**Hand-over after the visit to the university teaching labs**

The labs rinse glassware and make up reagents with water carried in from a central still. They want a benchtop reverse osmosis purifier with its own storage tank and a hand tap. We expect to sell 3,000 a year.

**Water**
- Feed is mains water at 2 to 6 bar and 2 to 35 °C.
- Make at least 12 L/h at 25 °C and store at least 35 L.
- A wash-up takes 7 L at the tap in one go, at any time of day. The rest may feed instruments.
- Show the water's conductivity on the front.
- No brass or plain steel in the purified water. Air entering the tank is filtered to 0.2 µm.

**Fit**
- The bench is 750 mm deep, with 650 mm of width free and a shelf 550 mm above it.
- Dry mass is at most 15 kg, as one technician sets it up.
- Tall litre beakers, 95 mm across and 180 mm high, stand under the tap. One finger opens it with no more than 10 N.
- Feed, drain and instrument lines are 6.35 mm tube.
- Labs buy their own consumables: 10 inch cartridges (63 to 73 mm across, 28 mm core, 247.7 to 254 mm long) and 1812 membrane elements (46 x 298 mm, 17 mm stems).
- Power is 100 to 240 V through a standard IEC lead, with no loose power brick on a wet bench.

**Care and safety**
- The outside is wiped with 70% ethanol. The tank is opened without tools, wiped and sanitised with dilute bleach.
- Pressure vessels must survive three times their rated pressure.
- A failed level control must not flood the bench.

**Cost**
- Factory cost is at most 450 euros.

We assemble and leak-test in house. Our suppliers cover sheet metal, machining, welding, plastics moulding of all common kinds, rubber, springs, die cutting, circuit boards and catalogue water fittings.

## Design

### What the water asks for

An 1812 element rated at 100 US gal/day gives 378 / 24 = 15.8 L/h, enough for the 12 L/h. It is run at about 6 bar, and the feed may bring only 2, so a booster pump is needed. With a 0.8 L/min drain restrictor and 0.26 L/min of product, the pump must deliver 1.06 L/min. A 24 V, 30 W diaphragm pump gives 1.2 L/min at 6 bar.

There are three load cases. The vessels carry pressure: filters rated at 6 bar, membrane housing at 8. The tank carries 40 kg of water for years. For a hand that leans on the tap I allow 50 N.

### Tank beside the cabinet, not under it

A tap without a second pump needs water above the beaker. A flat tank under the machinery, 650 x 600 mm, would hold 40 L only 103 mm deep, well below a 180 mm beaker's rim. A tank 200 mm tall with the cabinet on top breaks the 550 mm limit, because an upright filter with its fittings takes 330 mm and another 35 mm to come out. So tank and cabinet stand side by side, each 276 mm wide with 9 mm between them: 561 mm in all. They are also carried separately. With a pump for the tap this still holds, as a hand could hardly wipe a flat tank under the cabinet.

### Where the tap draws from

The tap's axis is 240 mm above the bench and its mouth 223 mm, which clears the beaker. By gravity it can only draw water above about 235 mm. The tank's section is about 0.108 m², so a full tank at 388 mm gives 0.153 x 0.108 = 16.5 L. Filling starts again at about 320 mm, where 9 L remain for the tap. A dispensing pump would reach all 40 L, but it adds cost and another wetted part. A wash-up at any time of day needs it all the same, as the check below shows. Instruments draw through a ball valve of their own, 160 mm above the bench. From the floor they could empty the tank; from here they leave 23.5 L less 0.075 x 0.108 m³, or about 15 L, which is two wash-ups. The tap needs the pump to reach them. The ball valve at the floor is the drain.

### One web, a wet side and a dry corner

The chassis is one ABS V0 moulding: a 3 mm upright web with a rim on both sides. Two filters hang from a shelf in the left bay. The right bay holds pump, valves and membrane. Mains supply and control board sit high at the back, in a corner with its own floor, wall and roof. A foam-edged rib on the side cover and a rubber wire grommet close it against spray.

The membrane housing with its cap is 324 mm long and the chassis only 241 mm deep, so the housing stands upright and the element comes out through the top. The filter bowls unscrew downward behind a magnetic door, with about 73 mm free below them.

Sheet steel loses on mass. About 0.75 m² of wall weighs 5.9 kg in 1 mm steel and 2.0 kg in 2.5 mm ABS, which would take the product from 12.7 to over 16 kg.

### Three necks, one closure

Bowls, membrane housing and tank hatch share one neck form with 3 mm thread pitch, at 91, 68 and 112 mm. A 2.5 mm O-ring sits on a nose ahead of the thread and is squeezed into a 2.0 mm gland, 20%. The thread stays dry.

The thinnest outer wall under pressure is the 3.0 mm land behind the O-ring. In the polypropylene bowl, 0.6 MPa x 39.9 / 3.0 gives 8 MPa, or 24 MPa at triple pressure, against a yield of about 30 MPa at room temperature. The housing sees 0.8 x 28.4 / 3.0 = 7.6 MPa and is glass-filled polypropylene, as are the heads and the membrane cap.

A 254 mm cartridge holds its bowl 6.3 mm down. The O-ring is still in its bore, and 8.7 mm of the 15 mm thread still engages.

### Stopping the water

The inlet valve comes first in the line, so the filters lose their pressure through pump and restrictor when the unit rests. A regulator holds them to at most 3 bar in use. The upper float stops filling at about 393 mm. If it fails, the overflow spills from 408 mm into a 12.7 mm hose to the drain, below the inlet and vent. The vent carries a 0.2 µm capsule. A duckbill valve closes the hose's foot.

A hose that ended behind the tank would flood the bench, so it is supplied 3 m long, though drawn short. From the overflow to the floor beside a 0.9 m bench it falls 1.3 m, which leaves 1.7 m to reach a drain sideways. The technician cuts it so that it falls all the way to the sink or floor drain, and pushes the duckbill onto the cut end, as an open hose would let unfiltered air into the tank. A clip with a clamping screw, packed with the hose, holds its foot there. The 0.26 L/min of product needs 51 mm of head to open the duckbill and about 7 mm for the hose, of the 400 mm between overflow and bench.

### The tank as a single skin

Bleach and water suit HDPE. Two injection-moulded halves would put a long weld under water. Blow moulding makes a good tank, but its tool and machine are hard to pay for at 3,000 a year within 450 euros. Rotational moulding needs only a cast aluminium shell; at about half an hour a cycle, one mould takes 1,500 hours a year.

The process wants round corners and an even wall, here 6 mm. Flat flanks would bulge towards the cabinet, so four channels 12 mm deep stiffen each. The floor falls to a gutter that ends at the low outlet. Ports and hatch are cut afterwards.

### A tap that closes itself

A spring presses a silicone cup on an 8 mm seat with about 13 N. The cup's rim is clamped under the bonnet, so the steel spring stays dry. The paddle rocks on a heel 9 mm from the stem, and the finger presses 30 mm from the stem: 13 x 9 / 21 = 5.6 N, plus friction. A 30° swing lifts the stem 4.1 mm.

### Processes at 3,000 a year

Covers, chassis, pressure vessels and the tap's plastic pieces are injection moulded, with draft and cored bosses. Both filters use the same head and bowl. Grommet and cup are moulded rubber; washers and screen gasket are die cut.

Pump, valves, sensors, fittings, supply, screen and filter media are bought. Every line but the overflow is push-fit 6.35 mm tube. Heads and housing share G1/4 ports, so one elbow serves six of the seven; the permeate port takes an elbow with a check valve.

### Order of building

1. Screen into fascia, fascia onto chassis.
2. Feed and drain unions, then pressure switch, inlet valve, regulator, pump, supply and board.
3. Mains inlet and level socket, then filter heads and loaded bowls.
4. Membrane housing, element and cap, then the permeate line with its union, the remaining tubes and the wires; leak test.
5. Side cover, top cover and door.
6. Neck and both outlet bosses welded to the tank; tap, floats and ports fitted, their nuts passed through the hatch.
7. Units linked, overflow hose fitted, tank and link checked for leaks.

### Check against the brief

- **Output, 12 L/h:** to be tested; the element is rated 15.8. Cold feed will give less.
- **Storage, 35 L:** met, about 40 L.
- **7 L at the tap:** met from the refill level up, with about 9 L. Missed straight after a wash-up that began near that level, or when instruments have drawn the tank below that level; 7 L take about half an hour to make, but nearly an hour passes if instruments have drawn down to their outlet, as another 8 L must first bring the water back up to the tap. Before release a pump must therefore lift the tap's water from the tank's floor, within the 18.5 W that the supply has left and only while the lever is pressed, as the tap's cup is made to hold back no more than the tank's own head. Its place, its intake and the lever's switch have still to be worked out. The instruments' outlet keeps about 15 L back for it, two wash-ups.
- **Space, 650 x 750 x 550 mm:** met, 561 wide, 485 high, 582 deep over tap and instruments' valve, 655 with the overflow hose as drawn.
- **Dry mass, 15 kg:** met by estimate, 12.7 kg, which leaves 2.3 kg for the tap's pump.
- **Beaker, 95 x 180 mm:** met; 108 mm across fits centred under the spout, and 223 mm high.
- **Tap force, 10 N:** to be tested; about 6 to 8 N expected.
- **Feed, tube and consumables:** feed pressure met, as the inlet valve is rated at 8 bar for 6 and the pump makes up for 2; that the bought parts stand 2 to 35 °C has still to be confirmed with their makers. Tube met by 6.35 mm push fittings. Cartridges met: the bowl is 74 mm wide at their foot, for 73, and takes 254 mm as above. Elements met: the housing is at least 48 mm wide along their 46 mm, with 0.5 mm to spare in length and a socket for the 17 mm stem.
- **Power:** met; the built-in supply takes 90 to 240 V through a C14 inlet. Pump, valves and screen draw 41.5 W of its 60 W.
- **Conductivity display, wetted metals, 0.2 µm air:** met by sensor and screen, plastic fittings and vent capsule.
- **Triple pressure:** to be tested, warm and with the longest cartridge; the bowl has the least margin, and polypropylene is weaker at 35 °C than the 30 MPa above. If it yields, its land must be thickened or the bowl moulded in the heads' glass-filled grade.
- **Flooding:** met with a sink or floor drain within reach of the 3 m overflow hose and its foot clipped there; the overflow needs about 58 mm of head and has 400.
- **Ethanol and bleach:** HDPE, PP and silicone suit bleach. ABS under screw load is to be tested with ethanol.
- **Opening without tools:** to be tested; the cap is turned by hand, at an estimated 4 N m. The 100 mm opening is tight for a large hand, and it is at the back, so the drained tank has to be turned round. The far corners lie about 490 mm from it; whether an arm can wipe them is to be tried as well, and the hatch made larger if not.
- **Cost, 450 euros:** not costed; parts, moulds and assembly have to be priced before release. The rotationally moulded tank and shared filter parts serve it; the tap's pump will add to it.

The model still lacks the tap's pump and the clip for the overflow hose's foot.

I accept these weak spots. The tap runs only while held. Three litres go to drain for each litre made. The filter bowls come out sideways and need 77 mm of the 89 mm left beside the cabinet. The element's top must rise to about 743 mm, so under a shelf the cabinet has to be drawn forward. The tank's flanks may creep about 6 mm into the 9 mm gap. Thick wall junctions in the chassis may leave sink marks on hidden faces.

design.py (build123d, millimetres) builds the pieces and their assembly, and ends with product, the parts list, where each made piece names the folder of its shop programs. Its other words: bodies: what moves as one, the first standing still; joins: how the copies of a body hold; joints: a tree, each at 0 in the pose drawn; stops: copies that meet at the end of a range; followers: pushed along until they touch; springs: their two ends; cables: drawn only; order: each copy with the way it comes from, and how far; show: about six seconds of the product at work; in_place: wound, tied or threaded where it sits; yearly: how many are made in a year; spec: the ratings, loads, sizes and flows of such a product; fills: oil, gas, sand, potting or vacuum in a vessel, not drawn. Part 1 of 3:

FILE: design.py
"""Benchtop laboratory RO purifier: a cabinet with two prefilters, pump and membrane, beside a 40 L tank with a lever tap."""
from functools import cache
from math import atan2, cos, degrees, radians, sin, tan

from build123d import *


# Outer form, common to cabinet and tank: x from the middle, y from the face of the band
MID, KNEE, KNEE_R = 239, 370, 120  # the side view is symmetric about MID; the facets begin at KNEE
FRONT_LEAN, BACK_LEAN = 20, 17
HALF, CORNER_R, SIDE_TOP = 138, 40, 460
PANEL_HALF, PANEL_FRONT, PANEL_TOP, BOW, CROWN = 115, 17, 463.5, 7, 4
BAND_HALF, BAND_DRAFT, BAND_BLEND = 57.5, 3, 2
BAND_LOW, BAND_HIGH, BAND_TOP, BAND_LEAN = 81, 403, 482, 19
BAND_FOOT, WEDGE_END, SEAM_Y, SEAM = (33, 60), 175, 55, 0.4
DRAFT = 0.5
SLOPE = tan(radians(DRAFT))

# Tank
TANK_BACK, TANK_SIDE_BACK, TANK_WALL, TANK_EDGE, RIB_EDGE = 454, 452, 6, 3, 6
POOL_R = 2.5  # the melt rounds the corners inside
CHANNEL_Y, CHANNEL_H, CHANNEL_DEPTH, CHANNEL_PITCH, CHANNEL_LEAN = 89, 58, 12, 119, 30
NOTCH_Y, NOTCH_W = 222, 14
GUTTER_W, GUTTER_END, RUNNER_Y, RUNNER_L, OUTLET_Z, OUTLET_HOLE, OUTLET_BOSS = 14, 433, 385, 190, 14, 14, 12
HATCH_Z, HATCH_HOLE = 285, 106
PORT_HOLE, WASHER_D, WASHER_T, WASHER_SET = 17, 30, 2, 1.6

# Cabinet
CHIN_GAP = 2
CABINET = Pos(-285, 5, CHIN_GAP)
WALL = 2.5
BACK, BACK_KNEE = 268, 390
WINDOW, WINDOW_UP = (86, 51), 43
GLASS, GLASS_T, GASKET_T, GASKET_SET, SCREEN_HOLES = (94, 60), 6.5, 2, 1.4, (102, 42)
FRAME_T, FRAME_PAD = 1.6, 4
FASCIA_SCREWS = [(x, z) for x in (-72, 72) for z in (140, 340)]
PEG_XS, PEG_R, PEG_DROP, LID_MAGNET_YS = (14, 100), 4.5, 6, (110, 210)

# Chassis and the places on it, as (y, z) on the web
CHASSIS_FRONT, CHASSIS_TOP, WEB, RIM, BAY_R = 27, 452, 3, 2.2, 1.6
FOOT_X, FOOT_YS, FOOT_D, FOOT_H, FOOT_RUNNER = 88, (84, 221), 20, 10, 32
SHELF_Z, SHELF_RIB, SHELF_RIB_YS, DRY_Y, DRY_Z, ROOF = 400, 13, (135, 159), 164, 268, 3.2
EDGE_SEAL_W, EDGE_SEAL_H, CUSHION, CUSHION_SET, COVER_RIB = 4, 8, 3, 2, 1.2
COVER_TOWERS, COVER_SEAT = [(78, 43), (242, 170), (74, 365), (231, 428), (172, 246)], 131.5
DOOR_TOWERS, DOOR_SEAT, DOOR_SOCKET, DOOR_SLOT, FINGER_R = [(110, 40), (225, 40), (131, 437)], 124, 10, 3, 12
TOWER_ROOT, TOWER_TIP, MAGNET_D, MAGNET_H, MAGNET_SEAT, MAGNET_POCKET = 10, 8, 8, 3, 8.25, 3.2
BOSS_X, LINE_X, EAR, EAR_T = 12, 26, 20, 3
RISER_Y = 57
INLET_VALVE_AT, REGULATOR_AT, SWITCH_AT, FLUSH_VALVE_AT = (RISER_Y, 215), (RISER_Y, 300), (147, 200), (190, 188)
PUMP_AT, PUMP_HOLES, PUMP_AXIS, PUMP_MOUNT, PUMP_MOUTH, PUMP_PORTS = (175, 80), (44, 72), 36, 9.5, -90, (14, 58)
BOARD_AT, BOARD, BOARD_HOLES, BOARD_T = (215, 304), (90, 60), (80, 50), 1.6
SUPPLY_AT, SUPPLY_HOLES = (194, 392), [(-21, -49), (21, 49)]
LINE_Z, DRAIN_Z, FEED_X = 128, 248, -18
MAINS_AT, MAINS_CUT, LEVEL_AT, SCREEN_LEAD_AT = (85, 335), (27.5, 47), (85, 288), (20, 345)  # as (x, z) on a wall
WIRE_GAP_X, WIRE_GAP_Y, WIRE_GAP_W, WIRE_GAP_DRAFT, SWITCH_LEAD_AT = 92, 212, 30, 3, (226, 212)

# Pressure vessels; heads and caps are measured from the rim of the neck
VESSEL_WALL, NECK_WALL, FLANGE_T, THREAD_PITCH = 4.5, 5.6, 2.5, 3
CORD, NOSE, SEAL_STEP, GLAND_H = 2.5, 4, 2.2, 2  # the O-ring seals in a bore SEAL_STEP inside the thread, so it clears the crests
BOWL_D, HOUSING_D, HATCH_D = 91, 68, 112
NECKS = {BOWL_D: (9, 15), HOUSING_D: (4, 12), HATCH_D: (4, 12)}  # length of the plain land and of the thread
FILTER_X, FILTER_YS, BOWL_L, BOWL_KNUCKLE = -82, (94, 200), 266, 23
HEAD_CEILING, HEAD_H, HEAD_PORT_H, HEAD_INLET, HEAD_HOLES, HEAD_BLEND = 28, 41, 46, 28, 44, 1.2
CARTRIDGE_D, CARTRIDGE_CORE, CARTRIDGE_L, CARTRIDGE_TOP = 63, 28, 247.7, 2  # 10 inch cartridge: 9 3/4 over its gaskets
END_GASKET_D, END_GASKET_T, END_SQUEEZE = 45, 3, 0.7
CARTRIDGE_SEAT = CARTRIDGE_TOP - CARTRIDGE_L + 2 * END_SQUEEZE
HOUSING_X, HOUSING_Y, HOUSING_L, HOUSING_FLOOR = 52, 117, 292, 13
BRINE_PORT, FEED_PORT, FEED_PORT_Z, CLIP_ZS, CLIP_R, CLIP_W, CLIP_EAR = 28, 41, 258, (60, 180), 31.5, 20, 18
BRACKET_Z, BRACKET_EAR, BRACKET_H, CAP_AF, CAP_H, HATCH_BAR = 256, 37, 20, 24, 32, (104, 18, 28)
ELEMENT_D, ELEMENT_L, STEM_D, STEM_RINGS, BRINE_SEAL_Z = 46, 298, 17, (6, 13), 225  # 1812 element
BRINE_SEAL_D, BRINE_BORE = 52.5, 51.5  # its stock seal, for a bore of 2.0 to 2.05 inch

# Pipework: 1/4 inch push fit, G1/4 and G3/8 threads
TUBE_D, TUBE_BORE, TUBE_IN, TUBE_R, TUBE_HOLE = 6.35, 4.3, 16, 25, 14
G14, G38, G_PITCH, PORT_BOSS, PORT_THREAD_L = 13.16, 16.66, 1.337, 10, 11
ELBOW_H, ELBOW_L, ELBOW_THREAD, UNION_NOSE, UNION_SHANK, UNIT_HALF, CELL_HALF, NUT_R, NUT_H = 10, 22, 9, 12, 24, 30, 22, 14, 9
UNIONS_AT = [(FEED_X, LINE_Z), (HOUSING_X, LINE_Z), (LINE_X, DRAIN_Z)]  # feed, permeate, drain
UNIT_H, PUMP_END, SUPPLY_H, MAINS_DEPTH, LEVEL_PLUG, FLOAT_PIVOT, OUTLET_PLUG, OUTLET_L = 40, 62, 23, 26, 32, 27, 22, 50
SHANK_L, SPILL_D, SPILL_BORE, SPILL_IN, SPILL_R, SPILL_ELBOW, SPILL_MOUTH = 18, 12.7, 9.5, 20, 60, 15, 30  # the overflow: 1/2 inch push fit
SPILL_L = 3000  # the overflow's hose as supplied, to reach a drain

# Tap, from where the spout's axis crosses the shank's
TAP_Z, TAP_OUT, TAP_FLANGE_D, SPOUT_L, BONNET_D, BONNET_LOW, BONNET_TOP = 240, 54, 28, 17, 23.5, 8.5, 18.5
LEVER_L, LEVER_W, LEVER_H, PADDLE_L, PADDLE_W, PADDLE_T, PADDLE_RISE = 21, 8.8, 9, 46.5, 21, 2.2, 14
TAP_THREAD, TAP_SHANK, TAP_BORE, SEAT_Z, SEAT_D, BODY_TOP, CEILING = 20, 20, 10.4, -6, 8, 14, 16
ROD_D, COLLAR_Z, PIN_D, PIN_H, HEEL_R, TOE_GAP, SWING, BACK_SWING = 4.4, 1.2, 2, 4.5, 1.5, 1.4, 30, 40
SPRING_D, SPRING_WIRE, BUTTON_D = 9, 0.9, 6.6
LIFT = (LEVER_L / 2 - HEEL_R) * sin(radians(SWING)) - (PIN_H - HEEL_R) * (1 - cos(radians(SWING)))

# Sockets on the control board: middle, number of poles and JST series. Only those with the same pin-out take the same plug
SOCKETS = {"supply": (-26, 23, 2, "VH"), "screen": (-10, 23, 4, "XH"), "level": (24, 23, 4, "XA"), "pump": (-27, -23, 2, "XH"),
           "inlet valve": (-15, -23, 2, "XH"), "flush valve": (-3, -23, 2, "XH"), "pressure": (9, -23, 2, "PH"), "cell": (24, -23, 4, "PH")}
POLE_PITCH = {"VH": 3.96, "XH": 2.5, "XA": 2.5, "PH": 2}
WIRE_PITCH, WIRE_D = 2.5, 1.5
LANES = {name: 3 * k for k, name in enumerate(("pressure", "flush valve", "cell", "pump", "inlet valve", "screen"), 1)}  # through the grommet

UP = (Align.CENTER, Align.CENTER, Align.MIN)
DOWN = (Align.CENTER, Align.CENTER, Align.MAX)
FLIP, ALONG_Y = Rot(180, 0, 0), Rot(-90, 0, 0)
SCREEN = Pos(0, 0, BAND_HIGH) * Rot(90 - BAND_LEAN, 0, 0) * Pos(0, WINDOW_UP, 0)
SCREEN_BACK = WALL + GASKET_SET + GLASS_T
SHELF = Pos(0, 0, SHELF_Z) * Rot(0, DRAFT, 0)  # its drafted underside
FILTERS = [SHELF * Pos(FILTER_X, y, -HEAD_H) * Rot(0, 0, turn) for y, turn in zip(FILTER_YS, (0, -90))]
HOUSING = Pos(HOUSING_X, HOUSING_Y, LINE_Z + ELBOW_H)
GROMMET = Pos(WIRE_GAP_X, WIRE_GAP_Y, DRY_Z)


def rise(run, angle):
    return run * tan(radians(angle))


def corners(width, height):
    return [(u * width / 2, v * height / 2) for u in (-1, 1) for v in (-1, 1)]


def point(place, x=0, y=0, z=0):
    return (place * Pos(x, y, z)).position


def outline(*points):
    """A polygon; a third number rounds that corner."""
    with BuildSketch() as sketch:
        Polygon(*[p[:2] for p in points], align=None)
        for u, v, radius in (p for p in points if len(p) == 3 and p[2] > 0):
            fillet(sketch.vertices().sort_by_distance((u, v, 0))[0], radius)
    return sketch.sketch


def turned(*points):
    """A solid about Z from (radius, z) corners."""
    with BuildPart() as solid:
        with BuildSketch(Plane.XZ):
            add(outline(*points))
        revolve(axis=Axis.Z)
    return solid.part


def boss(radius, hole, length):
    """A drafted boss that hangs from its end face at z = 0."""
    return turned((hole / 2, 0), (radius, 0), (radius + rise(length, 1), -length), (hole / 2, -length))


# ---------------------------------------------------------------- outer form

def side_view(front, back, top, back_knee, inset=0, edge=0):
    """The long octagon that both units show from the side."""
    front, back, top = front + inset, back - inset, top - inset
    knee, back_knee = KNEE - rise(inset, FRONT_LEAN / 2), back_knee - rise(inset, BACK_LEAN / 2)
    upper = [(front, knee, KNEE_R - inset), (front + rise(top - knee, FRONT_LEAN), top, edge - inset),
             (back - rise(top - back_knee, BACK_LEAN), top, edge - inset), (back, back_knee, KNEE_R - inset)]
    return outline(*upper, *[(y, 2 * MID - z, r) for y, z, r in reversed(upper)])


def panel(back, back_knee, half, edge, inset=0, step=0):
    """The middle of a unit, bowed at the front and crowned on top. On the tank it steps down to the flanks."""
    brow = max(5, edge + 0.5)
    with BuildPart() as solid:
        for x, swell in ((-half, 0), (0, 1), (half, 0)):
            with BuildSketch(Plane.YZ.offset(x)):
                add(side_view(PANEL_FRONT - BOW * swell, back, PANEL_TOP + CROWN * swell, back_knee, inset, brow))
        loft()
        for side in (-1, 1) if step else ():
            for drop in (0, step):
                with BuildSketch(Plane.YZ.offset(side * (half + drop))):
                    add(side_view(PANEL_FRONT + 1.5 * drop, back - drop, PANEL_TOP - drop, back_knee, inset, brow))
            loft(ruled=True)
        if edge > inset:
            fillet(solid.edges().filter_by(lambda rim: abs(abs(rim.center().X) - half) < 0.01), edge - inset)
    return solid.part


def band(edge, inset=0, floor=-1, lean=0):
    """The raised band of the front, which runs out on top as a wedge."""
    with BuildPart() as solid:
        with BuildSketch(Plane.YZ):
            add(outline((0, BAND_LOW), (0, BAND_HIGH), (rise(BAND_TOP - BAND_HIGH, BAND_LEAN), BAND_TOP),
                        (SEAM_Y + 3, BAND_TOP + 1), (WEDGE_END, PANEL_TOP + 1), (WEDGE_END, BAND_LOW),
                        (BAND_FOOT[1] + BAND_LOW, BAND_LOW), (BAND_FOOT[1], 0), (BAND_FOOT[0], 0.5)))  # a ramp behind the foot
            if inset:
                offset(amount=-inset, kind=Kind.INTERSECTION)
        extrude(amount=HALF, both=True)
        with BuildSketch(Plane.XY.offset(floor)):
            flank = [(BAND_HALF - inset + rise(y, BAND_DRAFT), y) for y in (-1, WEDGE_END + 1)]
            add(outline(*flank, *[(-x, y) for x, y in reversed(flank)]))
        extrude(amount=BAND_TOP + 5 - floor, taper=lean, mode=Mode.INTERSECT)
        if edge > inset:
            flanks = solid.faces().sort_by(Axis.X)
            brow = solid.edges().filter_by(Axis.X).filter_by_position(Axis.Y, -1, BAND_FOOT[0] + 4)
            fillet(flanks[0].edges() + flanks[-1].edges() + brow, edge - inset)
    return solid.part


def round_flank(solid, back_radius, inset=0, edge=6):
    """Rounds the +x face of a unit: wide at the front, tighter at the back, top and bottom."""
    rim = lambda: solid.faces().filter_by(Axis.X).sort_by(Axis.X)[-1].edges()
    fillet(rim().filter_by_position(Axis.Y, 0, SEAM_Y), CORNER_R - inset)
    fillet(rim().sort_by(Axis.Y)[-5:], back_radius - inset)
    levels = solid.faces().sort_by(Axis.Z)
    root = solid.part.bounding_box().min.X
    if inset < edge:
        fillet((levels[0].edges() + levels[-1].edges()).filter_by_position(Axis.X, root + 1, HALF + 1), edge - inset)


# ---------------------------------------------------------------- tank

def tank_back(x, z):
    """A place on the back of the tank, with its z pointing out."""
    knee = min(max(z, 2 * MID - KNEE), KNEE)
    lean = BACK_LEAN * ((z > knee) - (z < knee))
    return Pos(x, TANK_BACK - rise(z - knee, lean), z) * Rot(lean - 90, 0, 0) * Rot(0, 0, 180)


TAP_PORT = Pos(0, 0, TAP_Z) * Rot(90, 0, 0)
HATCH = tank_back(0, HATCH_Z)  # its sill lies level with the bottom of the tap's bore, so it is all but dry once the tap has run out
OUTLET = Pos(0, GUTTER_END, OUTLET_Z) * ALONG_Y * Rot(0, 0, 180)
INSTRUMENTS = tank_back(60, 160)  # the instruments' outlet leaves the last 15 L for the tap
# The stop float lifts from z = 388 with 40 L and is right up at 399; the overflow spills from 408, and inlet and vent open above 415
OVERFLOW, TANK_INLET, VENT = tank_back(-85, 410), tank_back(-40, 426), tank_back(15, 426)
FLOAT_PORTS = tank_back(65, 400), tank_back(85, 320)
TANK_PORTS = [TAP_PORT, TANK_INLET, VENT, OVERFLOW, *FLOAT_PORTS]


def tank_trunk(inset=0):
    """The ribbed trunk, or the room inside it."""
    with BuildPart() as channel:
        edge = [(HALF + out, CHANNEL_H / 2 + rise(out, CHANNEL_LEAN) + inset / cos(radians(CHANNEL_LEAN)), r)
                for out, r in ((-CHANNEL_DEPTH - inset, 4 + inset), (5, 0))]
        with BuildSketch(Plane.XZ):
            add(outline(*edge, *[(x, -z, r) for x, z, r in reversed(edge)]))
        extrude(amount=-TANK_BACK)
        split(bisect_by=Plane((HALF, CHANNEL_Y, 0), z_dir=(1, 2, 0)).offset(-inset))
        if inset > 0:
            fillet(channel.faces().sort_by(Axis.Y)[0].edges().sort_by(Axis.X)[:-1], inset / 2)
    with BuildPart() as trunk:
        with BuildSketch(Plane.YZ):
            add(side_view(PANEL_FRONT, TANK_SIDE_BACK, SIDE_TOP, KNEE, inset, edge=inset))
        extrude(amount=HALF - inset)
        round_flank(trunk, 12, inset)
        with Locations(*[(0, 0, MID + (k - 1.5) * CHANNEL_PITCH) for k in range(4)]):
            add(channel.part, mode=Mode.SUBTRACT)
        if inset >= 0:
            fillet(trunk.edges().filter_by(Axis.Y).group_by(Axis.X)[-1].sort_by(Axis.Z)[1:-1], max(RIB_EDGE - inset, POOL_R))
            with BuildSketch():
                with Locations((HALF, NOTCH_Y)):
                    RectangleRounded(NOTCH_W + 2 * inset, NOTCH_W + 2 * inset, 3 + inset)
            extrude(amount=CHANNEL_H, mode=Mode.SUBTRACT)
        mirror(about=Plane.YZ)
    return trunk.part


def gutter(inset=0):
    """The bowed floor falls to a gutter, which runs from the band's foot to the outlet. The tank stands on it and on a cross runner"""
    sole = GUTTER_W - 2 * rise(inset, 45 / 2)
    with BuildPart() as solid:
        with BuildSketch(Plane.XZ.offset(inset - GUTTER_END)):
            side = [(sole / 2, inset), (sole / 2 + 40, inset + 40)]
            add(outline(*side, *[(-x, z) for x, z in reversed(side)]))
        extrude(amount=GUTTER_END - BAND_FOOT[1])
        with BuildSketch(Plane.XY.offset(inset)):
            with Locations((0, RUNNER_Y)):
                RectangleRounded(RUNNER_L + sole, sole, sole / 2 - 1)
        extrude(amount=19, taper=-45)
    return solid.part


def tank_middle(inset=0):
    """The bowed panel and the band, which wrap the trunk."""
    with BuildPart() as middle:
        add(panel(TANK_BACK, KNEE, PANEL_HALF - 1 - rise(inset, 28), max(TANK_EDGE, inset + POOL_R), inset, step=7))
        add(band(TANK_EDGE, inset))
        if inset >= 0:
            fillet(middle.edges(Select.NEW), BAND_BLEND + inset)
        add(gutter(inset))
        if inset > 0:
            fillet(middle.edges(Select.NEW).sort_by(Axis.Y)[-3:], inset)
    return middle.part


def tank_form(inset=0):
    return tank_trunk(inset) + tank_middle(inset)


def make_tank():
    with BuildPart() as tank:
        add(tank_form())
        add(tank_form(TANK_WALL), mode=Mode.SUBTRACT)
        with Locations(*TANK_PORTS):
            Cylinder(PORT_HOLE / 2, 4 * TANK_WALL, mode=Mode.SUBTRACT)
        with Locations(OUTLET, INSTRUMENTS):
            Cylinder(OUTLET_HOLE / 2, 4 * TANK_WALL, mode=Mode.SUBTRACT)
        with Locations(HATCH):
            Cylinder(HATCH_HOLE / 2, 4 * TANK_WALL, mode=Mode.SUBTRACT)
    return tank.part


# ---------------------------------------------------------------- cabinet

def cabinet_form(inset=0, **wedge):
    """The skin that fascia and top cover share; the room inside it is open at both sides."""
    with BuildPart() as form:
        add(panel(BACK, BACK_KNEE, PANEL_HALF + SEAM if inset else PANEL_HALF - SEAM, 1.2, inset))
        add(band(5, inset, **wedge))
        fillet(form.edges(Select.NEW), BAND_BLEND + inset)
    return form.part


def front_wall(x):
    """The y of the outer and inner face of the chassis' front wall."""
    gain = (PANEL_HALF - abs(x)) * SLOPE
    return CHASSIS_FRONT - gain, CHASSIS_FRONT + RIM + gain


def back_wall(x):
    return tuple(BACK + CHASSIS_FRONT - y for y in front_wall(x))


@cache
def window():
    """The screen's opening, flared so that it leaves the mould."""
    with BuildPart() as opening:
        for depth, flare in ((-WALL, 0), (1, 3.2)):
            with BuildSketch(Plane(SCREEN).offset(depth)):
                RectangleRounded(WINDOW[0] + flare, WINDOW[1] + flare, 2 + flare / 2)
        loft()
    return opening.part


# The screen's bosses stand along y, the way in which the fascia leaves its mould
FRAME = Rot(90 - BAND_LEAN, 0, 0)
FRAME_AT = Pos(point(SCREEN, z=-SCREEN_BACK - FRAME_T / 2))
FRAME_PADS = [Pos(point(FRAME, *at)) * ALONG_Y for at in corners(*SCREEN_HOLES)]
SCREEN_BOSSES = [FRAME_AT * pad * Pos(0, 0, -FRAME_PAD / 2) for pad in FRAME_PADS]


def make_screen_frame():
    with BuildPart() as frame:
        with BuildSketch(Plane(FRAME)):
            RectangleRounded(SCREEN_HOLES[0] + 8, GLASS[1] - 2, 3)
            RectangleRounded(GLASS[0] - 20, GLASS[1] - 20, 3, mode=Mode.SUBTRACT)
        extrude(amount=FRAME_T / 2 / cos(radians(BAND_LEAN)), dir=(0, 1, 0), both=True)
        with Locations(*FRAME_PADS):
            Cylinder(3.2, FRAME_PAD)
            Hole(1.6)
    return frame.part


def make_fascia():
    with BuildPart() as fascia:
        add(cabinet_form())
        with BuildPart(mode=Mode.SUBTRACT):
            add(cabinet_form(WALL))
            with Locations(*[Pos(x, front_wall(x)[0], z) * ALONG_Y for x, z in FASCIA_SCREWS]):
                add(boss(3.5, 2.7, 15), mode=Mode.SUBTRACT)
            with Locations(*SCREEN_BOSSES):
                add(boss(3, 2.3, SCREEN_BACK), mode=Mode.SUBTRACT)
        split(bisect_by=Plane.XZ.offset(-SEAM_Y))
        add(window(), mode=Mode.SUBTRACT)
    return fascia.part


LID_MAGNETS = [Pos(0, y, CHASSIS_TOP) for y in LID_MAGNET_YS]


def magnet_post(length):
    """A hollow post with a magnet's pocket in its end at z = 0."""
    r = MAGNET_SEAT / 2
    return turned((r, 0), (r + 1.1, 0), (r + 1.1 + length * 0.011, length), (r - 0.55 - length * 0.014, length),
                  (r - 0.55, MAGNET_POCKET), (r, MAGNET_POCKET))


def top_form(inset=0):
    with BuildPart() as form:
        with BuildSketch(Plane.XY.offset(CHASSIS_TOP - inset)):
            with Locations((0, SEAM_Y + SEAM + inset)):
                Rectangle(2 * (PANEL_HALF - SEAM - 0.1 - inset), BACK, align=(Align.CENTER, Align.MIN))
        extrude(amount=40, taper=1)
        add(cabinet_form(inset, floor=CHASSIS_TOP - 5, lean=1), mode=Mode.INTERSECT)
    return form.part


def make_top_cover():
    with BuildPart() as cover:
        add(top_form())
        with BuildPart(mode=Mode.SUBTRACT) as room:
            add(top_form(WALL))
            left, *_, right = room.faces().sort_by(Axis.X)
            front = room.faces().sort_by(Axis.Y)[0]
            fillet([edge for skirt in (left, front, right) for edge in skirt.edges().sort_by(Axis.Z)[1:]], WALL / 2)
            with Locations(*LID_MAGNETS):
                add(magnet_post(BAND_TOP - CHASSIS_TOP), mode=Mode.SUBTRACT)
        for x in PEG_XS:  # pegs in front of the dry corner keep it from sliding back
            length = PANEL_TOP + CROWN * (1 - (x / PANEL_HALF) ** 2) - WALL / 2 - CHASSIS_TOP + PEG_DROP
            with Locations((x, DRY_Y - RIM / 2 - (PANEL_HALF - x) * SLOPE - SEAM - PEG_R, CHASSIS_TOP - PEG_DROP)):
                add(turned((PEG_R - 1.1, 0), (PEG_R, 0), (PEG_R + 0.2, length), (PEG_R - 1.3, length)))
        with Locations((0, BACK - rise(CHASSIS_TOP - BACK_KNEE, BACK_LEAN) - WALL, CHASSIS_TOP - FINGER_R / 2)):  # finger notch
            Cylinder(FINGER_R, FINGER_R, rotation=(90, 0, 0), mode=Mode.SUBTRACT)
    return cover.part


def side_form(inset=0):
    """The white shell of the right side, or the room inside it."""
    start, lean = PANEL_HALF - 25, 4
    grow = rise(PANEL_HALF - start, lean)
    with BuildPart() as form:
        with BuildSketch(Plane.YZ.offset(start)):
            add(side_view(PANEL_FRONT - 4, BACK + grow, PANEL_TOP - 1 + grow, BACK_KNEE, inset))
        extrude(amount=HALF - inset - start, taper=lean)
        round_flank(form, 10, inset)
        split(bisect_by=Plane.YZ.offset(PANEL_HALF + SEAM - inset))
    return form.part


def dry_line(width):
    """A strip along the edges of the dry corner's floor, wall and roof."""
    side = lambda out: [(BACK, DRY_Z - out), (DRY_Y - out, DRY_Z - out), *[(y, CHASSIS_TOP - EDGE_SEAL_W / 2 + out) for y in (DRY_Y - out, BACK)]]
    return outline(*side(-width / 2), *reversed(side(width / 2)))


def make_side_cover():
    deep = HALF - COVER_SEAT
    with BuildPart() as cover:
        add(side_form())
        with BuildPart(mode=Mode.SUBTRACT):
            add(side_form(WALL))
            with BuildSketch(Plane.YZ.offset(PANEL_HALF + CUSHION_SET)):  # a rib carries the seal of the dry corner
                add(dry_line(COVER_RIB))
            extrude(amount=HALF - PANEL_HALF, taper=-DRAFT, mode=Mode.SUBTRACT)
        with Locations(Plane.YZ.offset(COVER_SEAT)), Locations(*COVER_TOWERS):  # screw wells
            add(turned((0, 0), (6.3, 0), (6.6, deep - 1), (0, deep - 1)))
            add(turned((0, 0), (2, 0), (2, WALL), (4.3, WALL), (4.5, deep), (0, deep)), mode=Mode.SUBTRACT)
    return cover.part


def make_filter_door():
    deep = HALF - DOOR_SEAT
    plain = turned((TOWER_TIP + 1, -DOOR_SOCKET), (TOWER_TIP + 1.6, -DOOR_SOCKET), (TOWER_TIP + 1.85, deep), (TOWER_TIP + 0.1, deep),
                   (TOWER_TIP + 0.3, 2 - DOOR_SOCKET))
    with BuildPart() as slotted:  # the two lower sockets place the door; the upper one is an upright slot, which takes up shrinkage
        with Locations((0, DOOR_SLOT / 2)):
            add(plain)
        split(bisect_by=Plane.ZX.offset(DOOR_SLOT / 2))
        extrude(slotted.faces().filter_by(Axis.Y), amount=DOOR_SLOT / 2)
        mirror(about=Plane.XZ)
    with BuildPart() as door:
        add(side_form())
        with BuildPart(mode=Mode.SUBTRACT):
            add(side_form(WALL))
            for at, sleeve in zip(DOOR_TOWERS, (plain, plain, slotted.part)):
                with Locations(Plane.YZ.offset(DOOR_SEAT)), Locations(at):  # sockets and magnet posts
                    add([sleeve, magnet_post(deep)], mode=Mode.SUBTRACT)
        with Locations((PANEL_HALF, BACK, MID)):  # finger notch
            Cylinder(FINGER_R, FINGER_R, rotation=(90, 0, 0), mode=Mode.SUBTRACT)
        mirror(about=Plane.YZ, mode=Mode.REPLACE)
    return door.part


def about(centre, offsets):
    return [(centre[0] + u, centre[1] + v) for u, v in offsets]


EARS = [(-EAR, 0), (EAR, 0)]
CLIP_SCREWS = [(HOUSING_Y, HOUSING.position.Z + z + ear) for z in CLIP_ZS for ear in (-CLIP_EAR, CLIP_EAR)]
BRACKET_SCREWS = [(HOUSING_Y + ear, HOUSING.position.Z + BRACKET_Z) for ear in (-BRACKET_EAR, BRACKET_EAR)]
WEB_SCREWS = [*about(REGULATOR_AT, EARS), *about(INLET_VALVE_AT, EARS), *about(FLUSH_VALVE_AT, EARS),
              *about(SUPPLY_AT, SUPPLY_HOLES), *CLIP_SCREWS, *BRACKET_SCREWS]
PUMP_SCREWS, BOARD_SCREWS = about(PUMP_AT, corners(*PUMP_HOLES)), about(BOARD_AT, corners(*BOARD_HOLES))
HEAD_SCREWS = [hole for y in FILTER_YS for hole in about((FILTER_X, y), corners(HEAD_HOLES, HEAD_HOLES))]
HEAD_PORTS = [place * Pos(x, 0, HEAD_PORT_H) for place in FILTERS for x in (HEAD_INLET, 0)]
TOP_LINE = SHELF * Pos(0, 0, HEAD_PORT_H - HEAD_H + ELBOW_H)  # the level of the tubes over the shelf
CROSSINGS = [(RISER_Y, LINE_Z + 10), (RISER_Y + 12, TOP_LINE.position.Z), (RISER_Y, PUMP_AT[1]), SWITCH_LEAD_AT]  # holes in the web


def chassis_view(inset=0):
    """The chassis from the side, with two runners for the feet."""
    with BuildSketch() as view:
        add(side_view(CHASSIS_FRONT, BACK, SIDE_TOP, BACK_KNEE, inset, 8))
        with Locations(*[(y, FOOT_H - CHIN_GAP + PANEL_HALF * SLOPE - (FOOT_X - FOOT_D / 2) * SLOPE + inset) for y in FOOT_YS]):
            RectangleRounded(FOOT_RUNNER - 2 * inset, 40, 6 - inset, align=(Align.CENTER, Align.MIN))
        roots = [(y + side * (FOOT_RUNNER / 2 - inset), 2 * MID - SIDE_TOP + inset, 0) for y in FOOT_YS for side in (-1, 1)]
        fillet([view.vertices().sort_by_distance(root)[0] for root in roots], RIM + inset)
    return view.sketch


def round_bay(room, *levels):
    """Rounds the corners of a bay: where its walls meet at these heights, and all along the web."""
    along_walls = room.edges().filter_by_position(Axis.X, 1 - PANEL_HALF, -WEB)
    fillet([edge for z in levels for edge in along_walls.filter_by_position(Axis.Z, z - RIM, z + RIM)], BAY_R)
    fillet(room.edges().filter_by_position(Axis.X, -WEB, 0), WEB / 2)


@cache
def chassis_openings():
    """The holes through back wall, front wall and shelf, as faces just inside each."""
    with BuildSketch(Plane.XZ.offset(5 - BACK)) as back:
        with Locations(*UNIONS_AT):
            Circle(PORT_HOLE / 2)
        with Locations(LEVEL_AT):
            Circle(6.25)
        with Locations(MAINS_AT):  # IEC C14 inlet with fuse and switch
            Rectangle(*MAINS_CUT)
    with BuildSketch(Plane.XZ.offset(-CHASSIS_FRONT - 5)) as front:
        with Locations(*FASCIA_SCREWS):
            Circle(2)
        with Locations(SCREEN_LEAD_AT):
            Circle(8)
    with BuildSketch(Plane.XY.offset(SHELF_Z - 1)) as shelf:
        with Locations(*HEAD_SCREWS):
            Circle(2.25)
        for inlet, y in zip(HEAD_PORTS[::2], FILTER_YS):
            SlotCenterPoint(((inlet.position.X + FILTER_X) / 2, (inlet.position.Y + y) / 2), (FILTER_X, y), 2 * PORT_BOSS + 1)
        with Locations((-LINE_X - 2, SWITCH_AT[0] + 2)):
            Circle(TUBE_HOLE / 2)
    return back.sketch, front.sketch, shelf.sketch


def make_chassis():
    def tower(length, lead_in=0):
        cone = [(TOWER_TIP - rise(lead_in, 30), length)] if lead_in else []
        return turned((0, 0), (TOWER_ROOT, 0), (TOWER_TIP, length - lead_in), *cone, (0, length))

    def tower_core(length):
        return turned((0, -WEB), (TOWER_ROOT - 2.2, -WEB), (TOWER_TIP - 2.2, length), (0, length))

    with BuildPart() as pad:
        with BuildSketch(Plane.YZ):
            RectangleRounded(MAGNET_D + 3, 2 * MAGNET_POCKET + 3, 1.5)
        extrude(amount=MAGNET_D / 2 + 1.5, taper=1, both=True)
        split(bisect_by=Plane.XY, keep=Keep.BOTTOM)
    with BuildPart() as chassis:
        with BuildSketch(Plane.YZ):
            add(chassis_view(-PANEL_HALF * SLOPE))
        extrude(amount=PANEL_HALF, taper=DRAFT)
        mirror(about=Plane.YZ)
        # Filter bay, with the ribbed shelf that the heads hang from
        with BuildPart(mode=Mode.SUBTRACT) as filter_bay:
            with BuildSketch(Plane.YZ.offset(-PANEL_HALF)):
                add(chassis_view(RIM))
                with Locations((BACK / 2, SHELF_Z + PANEL_HALF * SLOPE + RIM / 2)):
                    Rectangle(BACK, RIM, mode=Mode.SUBTRACT)
                with Locations(*[(y, SHELF_Z + RIM) for y in SHELF_RIB_YS]):
                    Rectangle(RIM - 0.6, SHELF_RIB, align=(Align.CENTER, Align.MAX), mode=Mode.SUBTRACT)
            extrude(amount=PANEL_HALF - WEB / 2, taper=DRAFT)
            round_bay(filter_bay, SHELF_Z + RIM)
        # Pump bay, with a dry corner for supply and board; its roof shields them when the top cover is off
        with BuildPart(mode=Mode.SUBTRACT) as pump_bay:
            with BuildSketch(Plane.YZ.offset(-PANEL_HALF)):
                add(chassis_view(RIM))
                for shift, size in (((-RIM / 2, -RIM / 2), (RIM, MID)), ((0, -RIM / 2), (BACK, RIM)),
                                    ((0, CHASSIS_TOP - ROOF - DRY_Z), (BACK, MID))):
                    with Locations(*about((DRY_Y, DRY_Z), [shift])):
                        Rectangle(*size, align=Align.MIN, mode=Mode.SUBTRACT)
            extrude(amount=PANEL_HALF - WEB / 2, taper=DRAFT)
            fillet(pump_bay.edges().sort_by_distance((-PANEL_HALF / 2, DRY_Y - RIM, DRY_Z - RIM))[0], BAY_R + WEB)
            round_bay(pump_bay, DRY_Z, CHASSIS_TOP - ROOF)
            with BuildSketch(Plane.YZ.offset(-PANEL_HALF)):
                with Locations((WIRE_GAP_Y, DRY_Z)):
                    Rectangle(WIRE_GAP_W, WIRE_GAP_W)
            extrude(amount=PANEL_HALF - WIRE_GAP_X, taper=WIRE_GAP_DRAFT)
            mirror(about=Plane.YZ, mode=Mode.REPLACE)
        split(bisect_by=Plane.XY.offset(CHASSIS_TOP), keep=Keep.BOTTOM)
        # Screw bosses on the web
        for holes, radius, pilot in ((WEB_SCREWS, 3.6, 2.7), (PUMP_SCREWS, 4.5, 3.3), (BOARD_SCREWS, 3, 2.3)):
            with Locations(Plane.YZ.offset(BOSS_X)), Locations(*holes):
                add(boss(radius, pilot, BOSS_X))
                Cylinder(pilot / 2, BOSS_X - 0.5, align=DOWN, mode=Mode.SUBTRACT)
        with Locations(Plane.YZ.offset(-BOSS_X)), Locations(*about(SWITCH_AT, EARS)), Locations(FLIP):
            add(boss(3.6, 2.7, BOSS_X))
            Cylinder(2.7 / 2, BOSS_X - 0.5, align=DOWN, mode=Mode.SUBTRACT)
        # Towers for cover and door, cored from the other side
        with Locations(Plane.YZ), Locations(*COVER_TOWERS):
            add(tower(COVER_SEAT - 11.5))
            add(Pos(0, 0, COVER_SEAT) * boss(3.8, 2.7, 12))
            add(tower_core(COVER_SEAT - 14), mode=Mode.SUBTRACT)
        with Locations(Plane.YZ), Locations(*DOOR_TOWERS), Locations(FLIP):
            add(tower(DOOR_SEAT, lead_in=4.5))
            add(tower_core(DOOR_SEAT - MAGNET_POCKET - 1.8), mode=Mode.SUBTRACT)
            with Locations((0, 0, DOOR_SEAT)):
                Cylinder(MAGNET_SEAT / 2, MAGNET_POCKET, align=DOWN, mode=Mode.SUBTRACT)
        # Bosses and towers are rounded at the web
        fillet(chassis.edges().filter_by(lambda root: root.is_closed and abs(abs(root.center().X) - WEB / 2) < 0.01), RIM / 2)
        # Pads on the web for the top cover's magnets
        with Locations(*LID_MAGNETS):
            add(pad.part)
            Cylinder(MAGNET_SEAT / 2, MAGNET_POCKET, align=DOWN, mode=Mode.SUBTRACT)
        # Openings
        for faces, way in zip(chassis_openings(), ((0, 1, 0), (0, -1, 0), (0, 0, 1))):
            extrude(faces, amount=8, dir=way, mode=Mode.SUBTRACT)
        with Locations(Plane.YZ), Locations(*CROSSINGS):
            Cylinder(TUBE_HOLE / 2, WEB + 1, mode=Mode.SUBTRACT)
    return chassis.part


def make_wire_grommet():
    """It fills the notch in the dry corner's floor; each wire is drawn through a hole of its own"""
    deep, half = PANEL_HALF - WIRE_GAP_X, WIRE_GAP_W / 2 + 0.2
    with BuildPart() as grommet:
        with BuildSketch():
            side = [(deep, half), (-0.2, half - rise(deep, WIRE_GAP_DRAFT))]
            add(outline(*side, *[(x, -y) for x, y in reversed(side)]))
        extrude(amount=RIM / 2)
        with BuildSketch(Plane.XY.offset(RIM / 2)):
            with Locations((deep / 2 - 2, 0)):
                RectangleRounded(deep + 2, WIRE_GAP_W + 5, 2)
        extrude(amount=1.5)
        mirror(about=Plane.XY)
        for name, lane in LANES.items():
            with Locations((lane, 0, 0)), GridLocations(0, WIRE_PITCH, 1, SOCKETS[name][2]):
                Hole(WIRE_D / 2)
    return grommet.part


def make_screen_gasket():
    with BuildPart() as gasket:
        with BuildSketch():
            RectangleRounded(*GLASS, 1)
            RectangleRounded(WINDOW[0] + 1, WINDOW[1] + 1, 2, mode=Mode.SUBTRACT)
        extrude(amount=GASKET_T)
    return gasket.part


def make_control_board():
    with BuildPart() as board:
        with BuildSketch():
            Rectangle(*BOARD)
            with Locations(*corners(*BOARD_HOLES)):
                Circle(1.6, mode=Mode.SUBTRACT)
        extrude(amount=BOARD_T)
    return board.part


# ---------------------------------------------------------------- vessels

def neck_length(d):
    return NOSE + sum(NECKS[d])


def ring_bore(d):
    """The O-ring is stretched on the nose."""
    return round(d - 2 * (SEAL_STEP + GLAND_H) - 1)


def neck(d, rim):
    """Corners of a neck: bore, beaded nose for the O-ring, plain land, thread, flange."""
    r, seal, start, flange = d / 2, d / 2 - SEAL_STEP, rim - NOSE - NECKS[d][0], rim - neck_length(d)
    nose = seal - GLAND_H
    return [(r - NECK_WALL, rim), (nose, rim), (nose + 0.2, rim - 0.4), (nose, rim - 1), (nose, rim - NOSE + 0.5), (nose + 0.3, rim - NOSE),
            (seal - 0.4, rim - NOSE), (seal - 0.3, start), (r, start), (r, flange), (r + VESSEL_WALL, flange),
            (r + VESSEL_WALL - 0.1, flange - FLANGE_T)]


def barrel(d, depth):
    """The outer radius of a vessel so far below its rim."""
    return d / 2 - NECK_WALL + VESSEL_WALL - depth * SLOPE


def closure(d, height, features, blend=0):
    """A domed cap for that neck. Its bore squeezes the O-ring by a fifth, ahead of the thread, which stays dry."""
    r, seal, start, skirt = d / 2, d / 2 - SEAL_STEP, 1 - NOSE - NECKS[d][0], -neck_length(d)
    crown, top = seal - rise(height, 1), height + VESSEL_WALL
    with BuildPart() as cap:
        add(turned((0, skirt), (r + VESSEL_WALL, skirt), (r + VESSEL_WALL - 0.2, start + 1), (seal + VESSEL_WALL, start + 6),
                   (crown + VESSEL_WALL, top, top - 1.5), (0, top)))
        add(features)
        if blend:
            fillet(cap.edges(Select.NEW), blend)
        add(turned((0, skirt), (r, skirt), (r, start), (seal + 0.5, start), (seal + 0.07, start + 1.5), (seal - 0.04, 0),
                   (crown, height, height - 1.5), (0, height)), mode=Mode.SUBTRACT)
    return cap.part


def spigot(root):
    """The post that centres a cartridge; its knife edge bites into the end gasket at z = 0."""
    r = CARTRIDGE_CORE / 2
    return turned((r - 1.7, -root), (r + 2.8, -root), (r + 2.5, 0), (r + 1.9, 0), (r + 1, -1.2), (r - 0.2, -1.2), (r - 0.5, 7), (r - 1.35, 7))


def gate_bridge(pitch, depth, width):
    """A rib between two port bosses. It takes the sprue, clear of their sealing faces."""
    with BuildPart() as bridge:
        with BuildSketch(Plane((pitch / 2, 0, 0), x_dir=(1, 0, 0), z_dir=(0, 0, -1))):
            Rectangle(abs(pitch) - 2 * PORT_BOSS + 2, width)
        extrude(amount=depth, taper=-DRAFT)
    return bridge.part


def make_filter_head():
    root, screws = HEAD_CEILING / 2, [(x, y, HEAD_H) for x, y in corners(HEAD_HOLES, HEAD_HOLES)]
    with BuildPart() as bosses:
        with Locations(*screws):
            add(boss(4.4, 0, HEAD_H - root))
        with Locations((0, 0, HEAD_PORT_H)):
            add(gate_bridge(HEAD_INLET, HEAD_PORT_H - root, 2.3))
            with Locations((0, 0), (HEAD_INLET, 0)):
                add(boss(PORT_BOSS, 0, HEAD_PORT_H - root))
        fillet(bosses.edges(Select.NEW).filter_by_position(Axis.Z, root + 1, HEAD_H - 1), HEAD_BLEND + 0.3)
    with BuildPart() as head:
        add(closure(BOWL_D, HEAD_CEILING, bosses.part, HEAD_BLEND))
        with Locations((0, 0, HEAD_CEILING)):  # cored deeper inside the post, under the outlet's boss
            Cylinder(CARTRIDGE_CORE / 2, 2, mode=Mode.SUBTRACT)
        add(Pos(0, 0, CARTRIDGE_TOP) * FLIP * spigot(HEAD_CEILING + 2 - CARTRIDGE_TOP))
        fillet(head.edges(Select.NEW), HEAD_BLEND)
        with Locations(*screws):
            Hole(3.3 / 2, 12.5)
        with Locations((0, 0, HEAD_PORT_H), (HEAD_INLET, 0, HEAD_PORT_H)):  # G1/4 ports
            add(turned((0, 0), (G14 / 2, 0), (G14 / 2, -PORT_THREAD_L), (5.7, -PORT_THREAD_L),
                       (6, root - HEAD_PORT_H), (0, root - HEAD_PORT_H)), mode=Mode.SUBTRACT)
    return head.part


def make_filter_bowl():
    """It takes cartridges to 73 across. One of up to 254 holds it off the head's skirt, with the O-ring still in its bore."""
    foot, seat, shoulder = barrel(BOWL_D, BOWL_L), BOWL_L + CARTRIDGE_SEAT, neck_length(BOWL_D) + FLANGE_T
    with BuildPart() as bowl:
        add(turned(*neck(BOWL_D, BOWL_L), (barrel(BOWL_D, shoulder), BOWL_L - shoulder, 2), (foot, 0, BOWL_KNUCKLE + VESSEL_WALL), (0, 0),
                   (0, VESSEL_WALL), (foot - VESSEL_WALL, VESSEL_WALL, BOWL_KNUCKLE)))
        add(Pos(0, 0, seat) * spigot(seat - VESSEL_WALL + 1))
        with BuildSketch(Plane((0, 0, BOWL_L - shoulder + 1), z_dir=(0, 0, -1))):  # ribs for the usual ring wrench, slid up from below
            with PolarLocations(barrel(BOWL_D, shoulder) + 1, 12):
                RectangleRounded(5, 3.2, 1)
        extrude(amount=22, taper=1)
    return bowl.part


HOUSING_PORTS = [FLIP, Pos(-BRINE_PORT, 0, 0) * FLIP, Pos(FEED_PORT, 0, FEED_PORT_Z) * Rot(0, 90, 0)]  # permeate, concentrate, feed
BRACKET_HOLES = [Pos(BOSS_X - HOUSING_X, ear, BRACKET_Z) * Rot(0, -90, 0) for ear in (-BRACKET_EAR, BRACKET_EAR)]
PORT_DEPTH, PORT_DRILL, BRINE_DEPTH = 16, 11.8, 22


def housing_bore(out=0):
    """Corners of the bore, downward. It is wide past the feed port, and narrows by a cone to the brine seal's seat."""
    seat, cone = HOUSING_FLOOR + BRINE_SEAL_Z, FEED_PORT_Z - 9
    seal = lambda z: (BRINE_BORE / 2 + (z - seat) * SLOPE + out, z)
    return [(barrel(HOUSING_D, HOUSING_L - cone) - VESSEL_WALL + out, cone), seal(cone - 6), (*seal(HOUSING_FLOOR - out), 6 + out)]


def housing_moulding():
    collars, socket = (CLIP_ZS[0] + CLIP_W / 2 + 1.5, CLIP_ZS[0] - CLIP_W / 2 - 1.9), STEM_D / 2 + 0.05
    shoulder, gain = neck_length(HOUSING_D) + FLANGE_T + 0.3, BRACKET_EAR * SLOPE
    with BuildPart() as housing:
        add(turned((0, HOUSING_L), *neck(HOUSING_D, HOUSING_L), (barrel(HOUSING_D, shoulder), HOUSING_L - shoulder),
                   *housing_bore(VESSEL_WALL), (0, HOUSING_FLOOR - VESSEL_WALL)))
        # Two beads lie in each clip, and two collars hold the housing up and down on the lower one
        for r, z in [(CLIP_R, z + shift) for z in CLIP_ZS for shift in (-4, 4)] + [(CLIP_R + 3, z) for z in collars]:
            add(turned((CLIP_R - 4, z - 1.55), (r, z - 1.4), (r, z + 1.2), (CLIP_R - 4, z + 1.5)))
        # A channel bracket, screwed to the web, takes the cap's torque
        with BuildPart():
            for wall, mode in ((0, Mode.ADD), (EAR_T + 2 * gain, Mode.SUBTRACT)):
                with BuildSketch(Plane.XZ):
                    with Locations((BOSS_X - HOUSING_X - gain + wall, BRACKET_Z)):
                        Rectangle(BRACKET_H - 2, BRACKET_H - 2 * wall, align=(Align.MIN, Align.CENTER))
                extrude(amount=BRACKET_EAR + 6, taper=-DRAFT if wall else DRAFT, mode=mode)
            mirror(about=Plane.XZ)
        with Locations(*HOUSING_PORTS):
            add(turned((0, 0), (PORT_BOSS, 0), (PORT_BOSS + 0.5, -BRINE_DEPTH - 6, 8), (0, -BRINE_DEPTH - 6)))
        add(FLIP * gate_bridge(-BRINE_PORT, HOUSING_FLOOR, 3.2))
        add(turned((0, HOUSING_L), (HOUSING_D / 2 - NECK_WALL, HOUSING_L), *housing_bore(), (socket + 3, HOUSING_FLOOR, 1),
                   (socket + 2.5, HOUSING_FLOOR + 20), (socket + 0.8, HOUSING_FLOOR + 20), (socket + 18 * SLOPE, HOUSING_FLOOR + 18),
                   (socket, HOUSING_FLOOR), (0, HOUSING_FLOOR)), mode=Mode.SUBTRACT)
    return housing.part


def make_membrane_housing():
    with BuildPart() as housing:
        add(housing_moulding())
        with Locations(*HOUSING_PORTS):  # G1/4
            Cylinder(G14 / 2, PORT_DEPTH, align=DOWN, mode=Mode.SUBTRACT)
        r = PORT_DRILL / 2
        add(HOUSING_PORTS[1] * turned((0, 0), (r, 0), (r, -BRINE_DEPTH), (0, -BRINE_DEPTH - rise(r, 31))), mode=Mode.SUBTRACT)
        with Locations(*BRACKET_HOLES):
            Cylinder(2, 4 * EAR_T, mode=Mode.SUBTRACT)
    return housing.part


def make_membrane_cap():
    height, skirt = HOUSING_FLOOR + ELEMENT_L + 0.5 - HOUSING_L, neck_length(HOUSING_D)
    with BuildPart() as grips:
        with BuildSketch(Plane.XY.offset(-skirt)):
            with PolarLocations(HOUSING_D / 2 + VESSEL_WALL - 1.5, 12):
                RectangleRounded(6, 3, 1)
        extrude(amount=skirt, taper=1)
    with BuildPart() as cap:
        add(closure(HOUSING_D, height, grips.part))
        with BuildSketch(Plane.XY.offset(height + VESSEL_WALL)) as hexagon:  # above the chassis, for a 24 mm socket
            RegularPolygon(CAP_AF / 2, 6, major_radius=False)
            fillet(hexagon.vertices(), 1.5)
        extrude(amount=CAP_H - height - VESSEL_WALL, taper=1)
        fillet(cap.faces().filter_by(Axis.Z).sort_by(Axis.Z)[-2].inner_wires()[0].edges(), 2)
        r, hollow = STEM_D / 2, CAP_H - 3.5  # a ring centres the element's upper end, and a pin in the hollow hexagon keeps it down
        add(turned((0, height + 1), (r + 2.4, height + 1), (r + 2.2, height - 6), (0, height - 6)))
        add(turned((0, height - 6), (r + 0.6, height - 6), (r + 0.2, hollow, 2), (2.2, hollow, 1), (2, height), (0, height)), mode=Mode.SUBTRACT)
    return cap.part


def make_housing_clip():
    r, foot = CLIP_R - 0.08, BOSS_X - HOUSING_X
    with BuildPart() as clip:
        with BuildSketch() as ring:
            Circle(r + 4)
            with Locations((foot + 1, 0)):
                Rectangle(7, 4, align=(Align.MIN, Align.CENTER))
            Circle(r, mode=Mode.SUBTRACT)
            add(outline((0, 0), (r, rise(r, 48)), (2 * r, 0), (r, -rise(r, 48))), mode=Mode.SUBTRACT)
            fillet(ring.vertices().filter_by_position(Axis.X, 0, r), 1)
        extrude(amount=CLIP_W / 2, taper=1)
        with BuildSketch():
            with Locations((foot, 0)):
                Rectangle(2 * (EAR_T + (CLIP_EAR - 3) * SLOPE), 12)
        extrude(amount=CLIP_EAR + 6, taper=DRAFT)
        split(bisect_by=Plane.YZ.offset(foot))
        with Locations(Plane.YZ), Locations((0, CLIP_EAR)):
            Hole(2)
        mirror(about=Plane.XY)
    return clip.part


HATCH_L = neck_length(HATCH_D) + FLANGE_T


def make_hatch_neck():
    r = HATCH_HOLE / 2
    return turned(*neck(HATCH_D, HATCH_L), (r - 0.1, 0), (r - 0.2, -TANK_WALL), (r - 2.3, -TANK_WALL))


def make_hatch_cap():
    def bar(wall):
        with BuildPart() as solid:
            with BuildSketch():
                SlotOverall(HATCH_BAR[0] - 2 * wall, HATCH_BAR[1] - 2 * wall)
            extrude(amount=HATCH_BAR[2] - wall, taper=3)
            fillet(solid.edges().group_by(Axis.Z)[-1], 5 - wall)
        return solid.part

    with BuildPart() as cap:  # the hand turns it by a hollow cross bar
        add(closure(HATCH_D, 3, bar(0)))
        add(bar(3.5), mode=Mode.SUBTRACT)
    return cap.part


def make_back_nut():
    with BuildPart() as nut:
        Cylinder(NUT_R, 2.5, align=UP)
        with BuildSketch():
            RegularPolygon(11, 6, major_radius=False)
        extrude(amount=NUT_H, taper=1)
        Hole(G38 / 2)  # G3/8
    return nut.part


def make_sealing_washer():
    with BuildPart() as washer:
        Cylinder(WASHER_D / 2, WASHER_T, align=UP)
        Hole(G38 / 2)
    return washer.part


# ---------------------------------------------------------------- tap

TAP_FACE = TAP_OUT - WASHER_SET
PADDLE = Pos(0, -LEVER_L / 2, LEVER_H) * Rot(PADDLE_RISE, 0, 0)


@cache
def tap_passages():
    """Valve chamber, spout and inlet bore."""
    end = TAP_FACE + TAP_SHANK
    return (turned((0, SEAT_Z), (7.1, SEAT_Z), (7.5, BODY_TOP), (0, BODY_TOP)),
            turned((0, SEAT_Z), (SEAT_D / 2, SEAT_Z), (5.4, -SPOUT_L), (0, -SPOUT_L)),
            ALONG_Y * turned((0, 0), (TAP_BORE / 2, 0), (TAP_BORE / 2 + 0.7, end), (0, end)))


def make_tap_body():
    r, end = TAP_THREAD / 2, TAP_FACE + TAP_SHANK
    with BuildPart() as body:
        add(turned((0, BODY_TOP), (r, BODY_TOP), (r, BONNET_LOW), (r + 1.2, BONNET_LOW - 0.05), (r + 1.2, BONNET_LOW - 0.9),
                   (r, BONNET_LOW - 2), (9.2, -6.5, 3), (7.9, -9.5, 3), (7.2, -SPOUT_L, 0.6), (0, -SPOUT_L)))  # the bonnet lands on a ledge
        add(ALONG_Y * turned((0, 0), (7.6, 0), (8.6, 21), (9.6, 22), (9.9, TAP_FACE - 3.5, 1.5),
                             (TAP_FLANGE_D / 2, TAP_FACE - 2.5, 1), (TAP_FLANGE_D / 2, TAP_FACE - 0.15),
                             (G38 / 2, TAP_FACE), (G38 / 2, end), (0, end)))  # G3/8 shank
        add(tap_passages(), mode=Mode.SUBTRACT)
    return body.part

def make_tap_bonnet():
    r, guide, stop = BONNET_D / 2, ROD_D / 2 + 0.15, COLLAR_Z + LIFT
    with BuildPart() as bonnet:
        add(turned((guide, BONNET_TOP), (r - 1.6, BONNET_TOP), (r - 1.4, BONNET_TOP - 0.8), (r - 0.1, BONNET_TOP - 1, 0.8),
                   (r + 0.1, BONNET_LOW), (TAP_THREAD / 2, BONNET_LOW), (TAP_THREAD / 2, CEILING),
                   (guide + 1.1, CEILING), (guide + 0.98, stop), (guide + 0.13, stop)))
        with BuildSketch(Plane.XY.offset(BONNET_LOW)):
            with PolarLocations(r, 6):
                Circle(0.9)
        extrude(amount=7, taper=1)
    return bonnet.part


def make_tap_lever():
    half = LEVER_L / 2
    with BuildPart() as lever:
        with BuildSketch(Plane.YZ):  # it rests on its heel; the toe stands clear, so the spring always seats the cup
            add(outline((-half, TOE_GAP, HEEL_R), (half, -HEEL_R * TOE_GAP / LEVER_L, HEEL_R),
                        (half + 0.2, LEVER_H + rise(LEVER_L, PADDLE_RISE) - 1), (-half - 0.12, LEVER_H - 1, 0.8)))
        extrude(amount=LEVER_W, both=True)
        with BuildSketch(Plane((0, 0, 2 * LEVER_H), x_dir=(1, 0, 0), z_dir=(0, 0, -1))):
            Rectangle(LEVER_W, 2 * LEVER_L)
        extrude(amount=2 * LEVER_H + 1, taper=1, mode=Mode.INTERSECT)
        for up, draft in ((0, 0), (3, 0.2)):
            with BuildSketch(Plane(Pos(0, 0, up) * PADDLE).offset(-PADDLE_T)):
                edge = [(3 - draft, 1.5 + draft, 1), (PADDLE_W / 2 - draft, PADDLE_L - draft, 2)]
                add(outline(*edge, *[(-x, y, r) for x, y, r in reversed(edge)]))
        loft()
        for depth, width, reach in ((PADDLE_T - 0.2, 3.2, PADDLE_L - 3), (PADDLE_T + 4.5, 2.8, LEVER_L)):  # a rib under the paddle
            with BuildSketch(Plane(PADDLE).offset(-depth)):
                with Locations((0, reach)):
                    Rectangle(width, reach - LEVER_L + 3, align=(Align.CENTER, Align.MAX))
        loft()
        with BuildSketch(Plane(PADDLE)):  # the dished thumb rest
            add(outline((-2.4, 8, 1), (2.4, 8, 1), (PADDLE_W / 2 - 2, PADDLE_L - 1.2, 1), (2 - PADDLE_W / 2, PADDLE_L - 1.2, 1)))
        extrude(amount=1, dir=(0, 0, 1), mode=Mode.SUBTRACT)
        add(lever_pocket(), mode=Mode.SUBTRACT)
        with Locations((0, 0, PIN_H)):
            Cylinder(PIN_D / 2 - 0.04, LEVER_W, rotation=(0, 90, 0), mode=Mode.SUBTRACT)
    return lever.part


def lever_pocket():
    with BuildPart() as pocket:
        with BuildSketch():
            Rectangle(ROD_D + 0.6, LEVER_L - 5)
        extrude(amount=2 * LEVER_H, taper=0.75)
        split(bisect_by=Plane(Pos(0, 0, LEVER_H + 0.4) * Rot(PADDLE_RISE, 0, 0)), keep=Keep.BOTTOM)
    return pocket.part
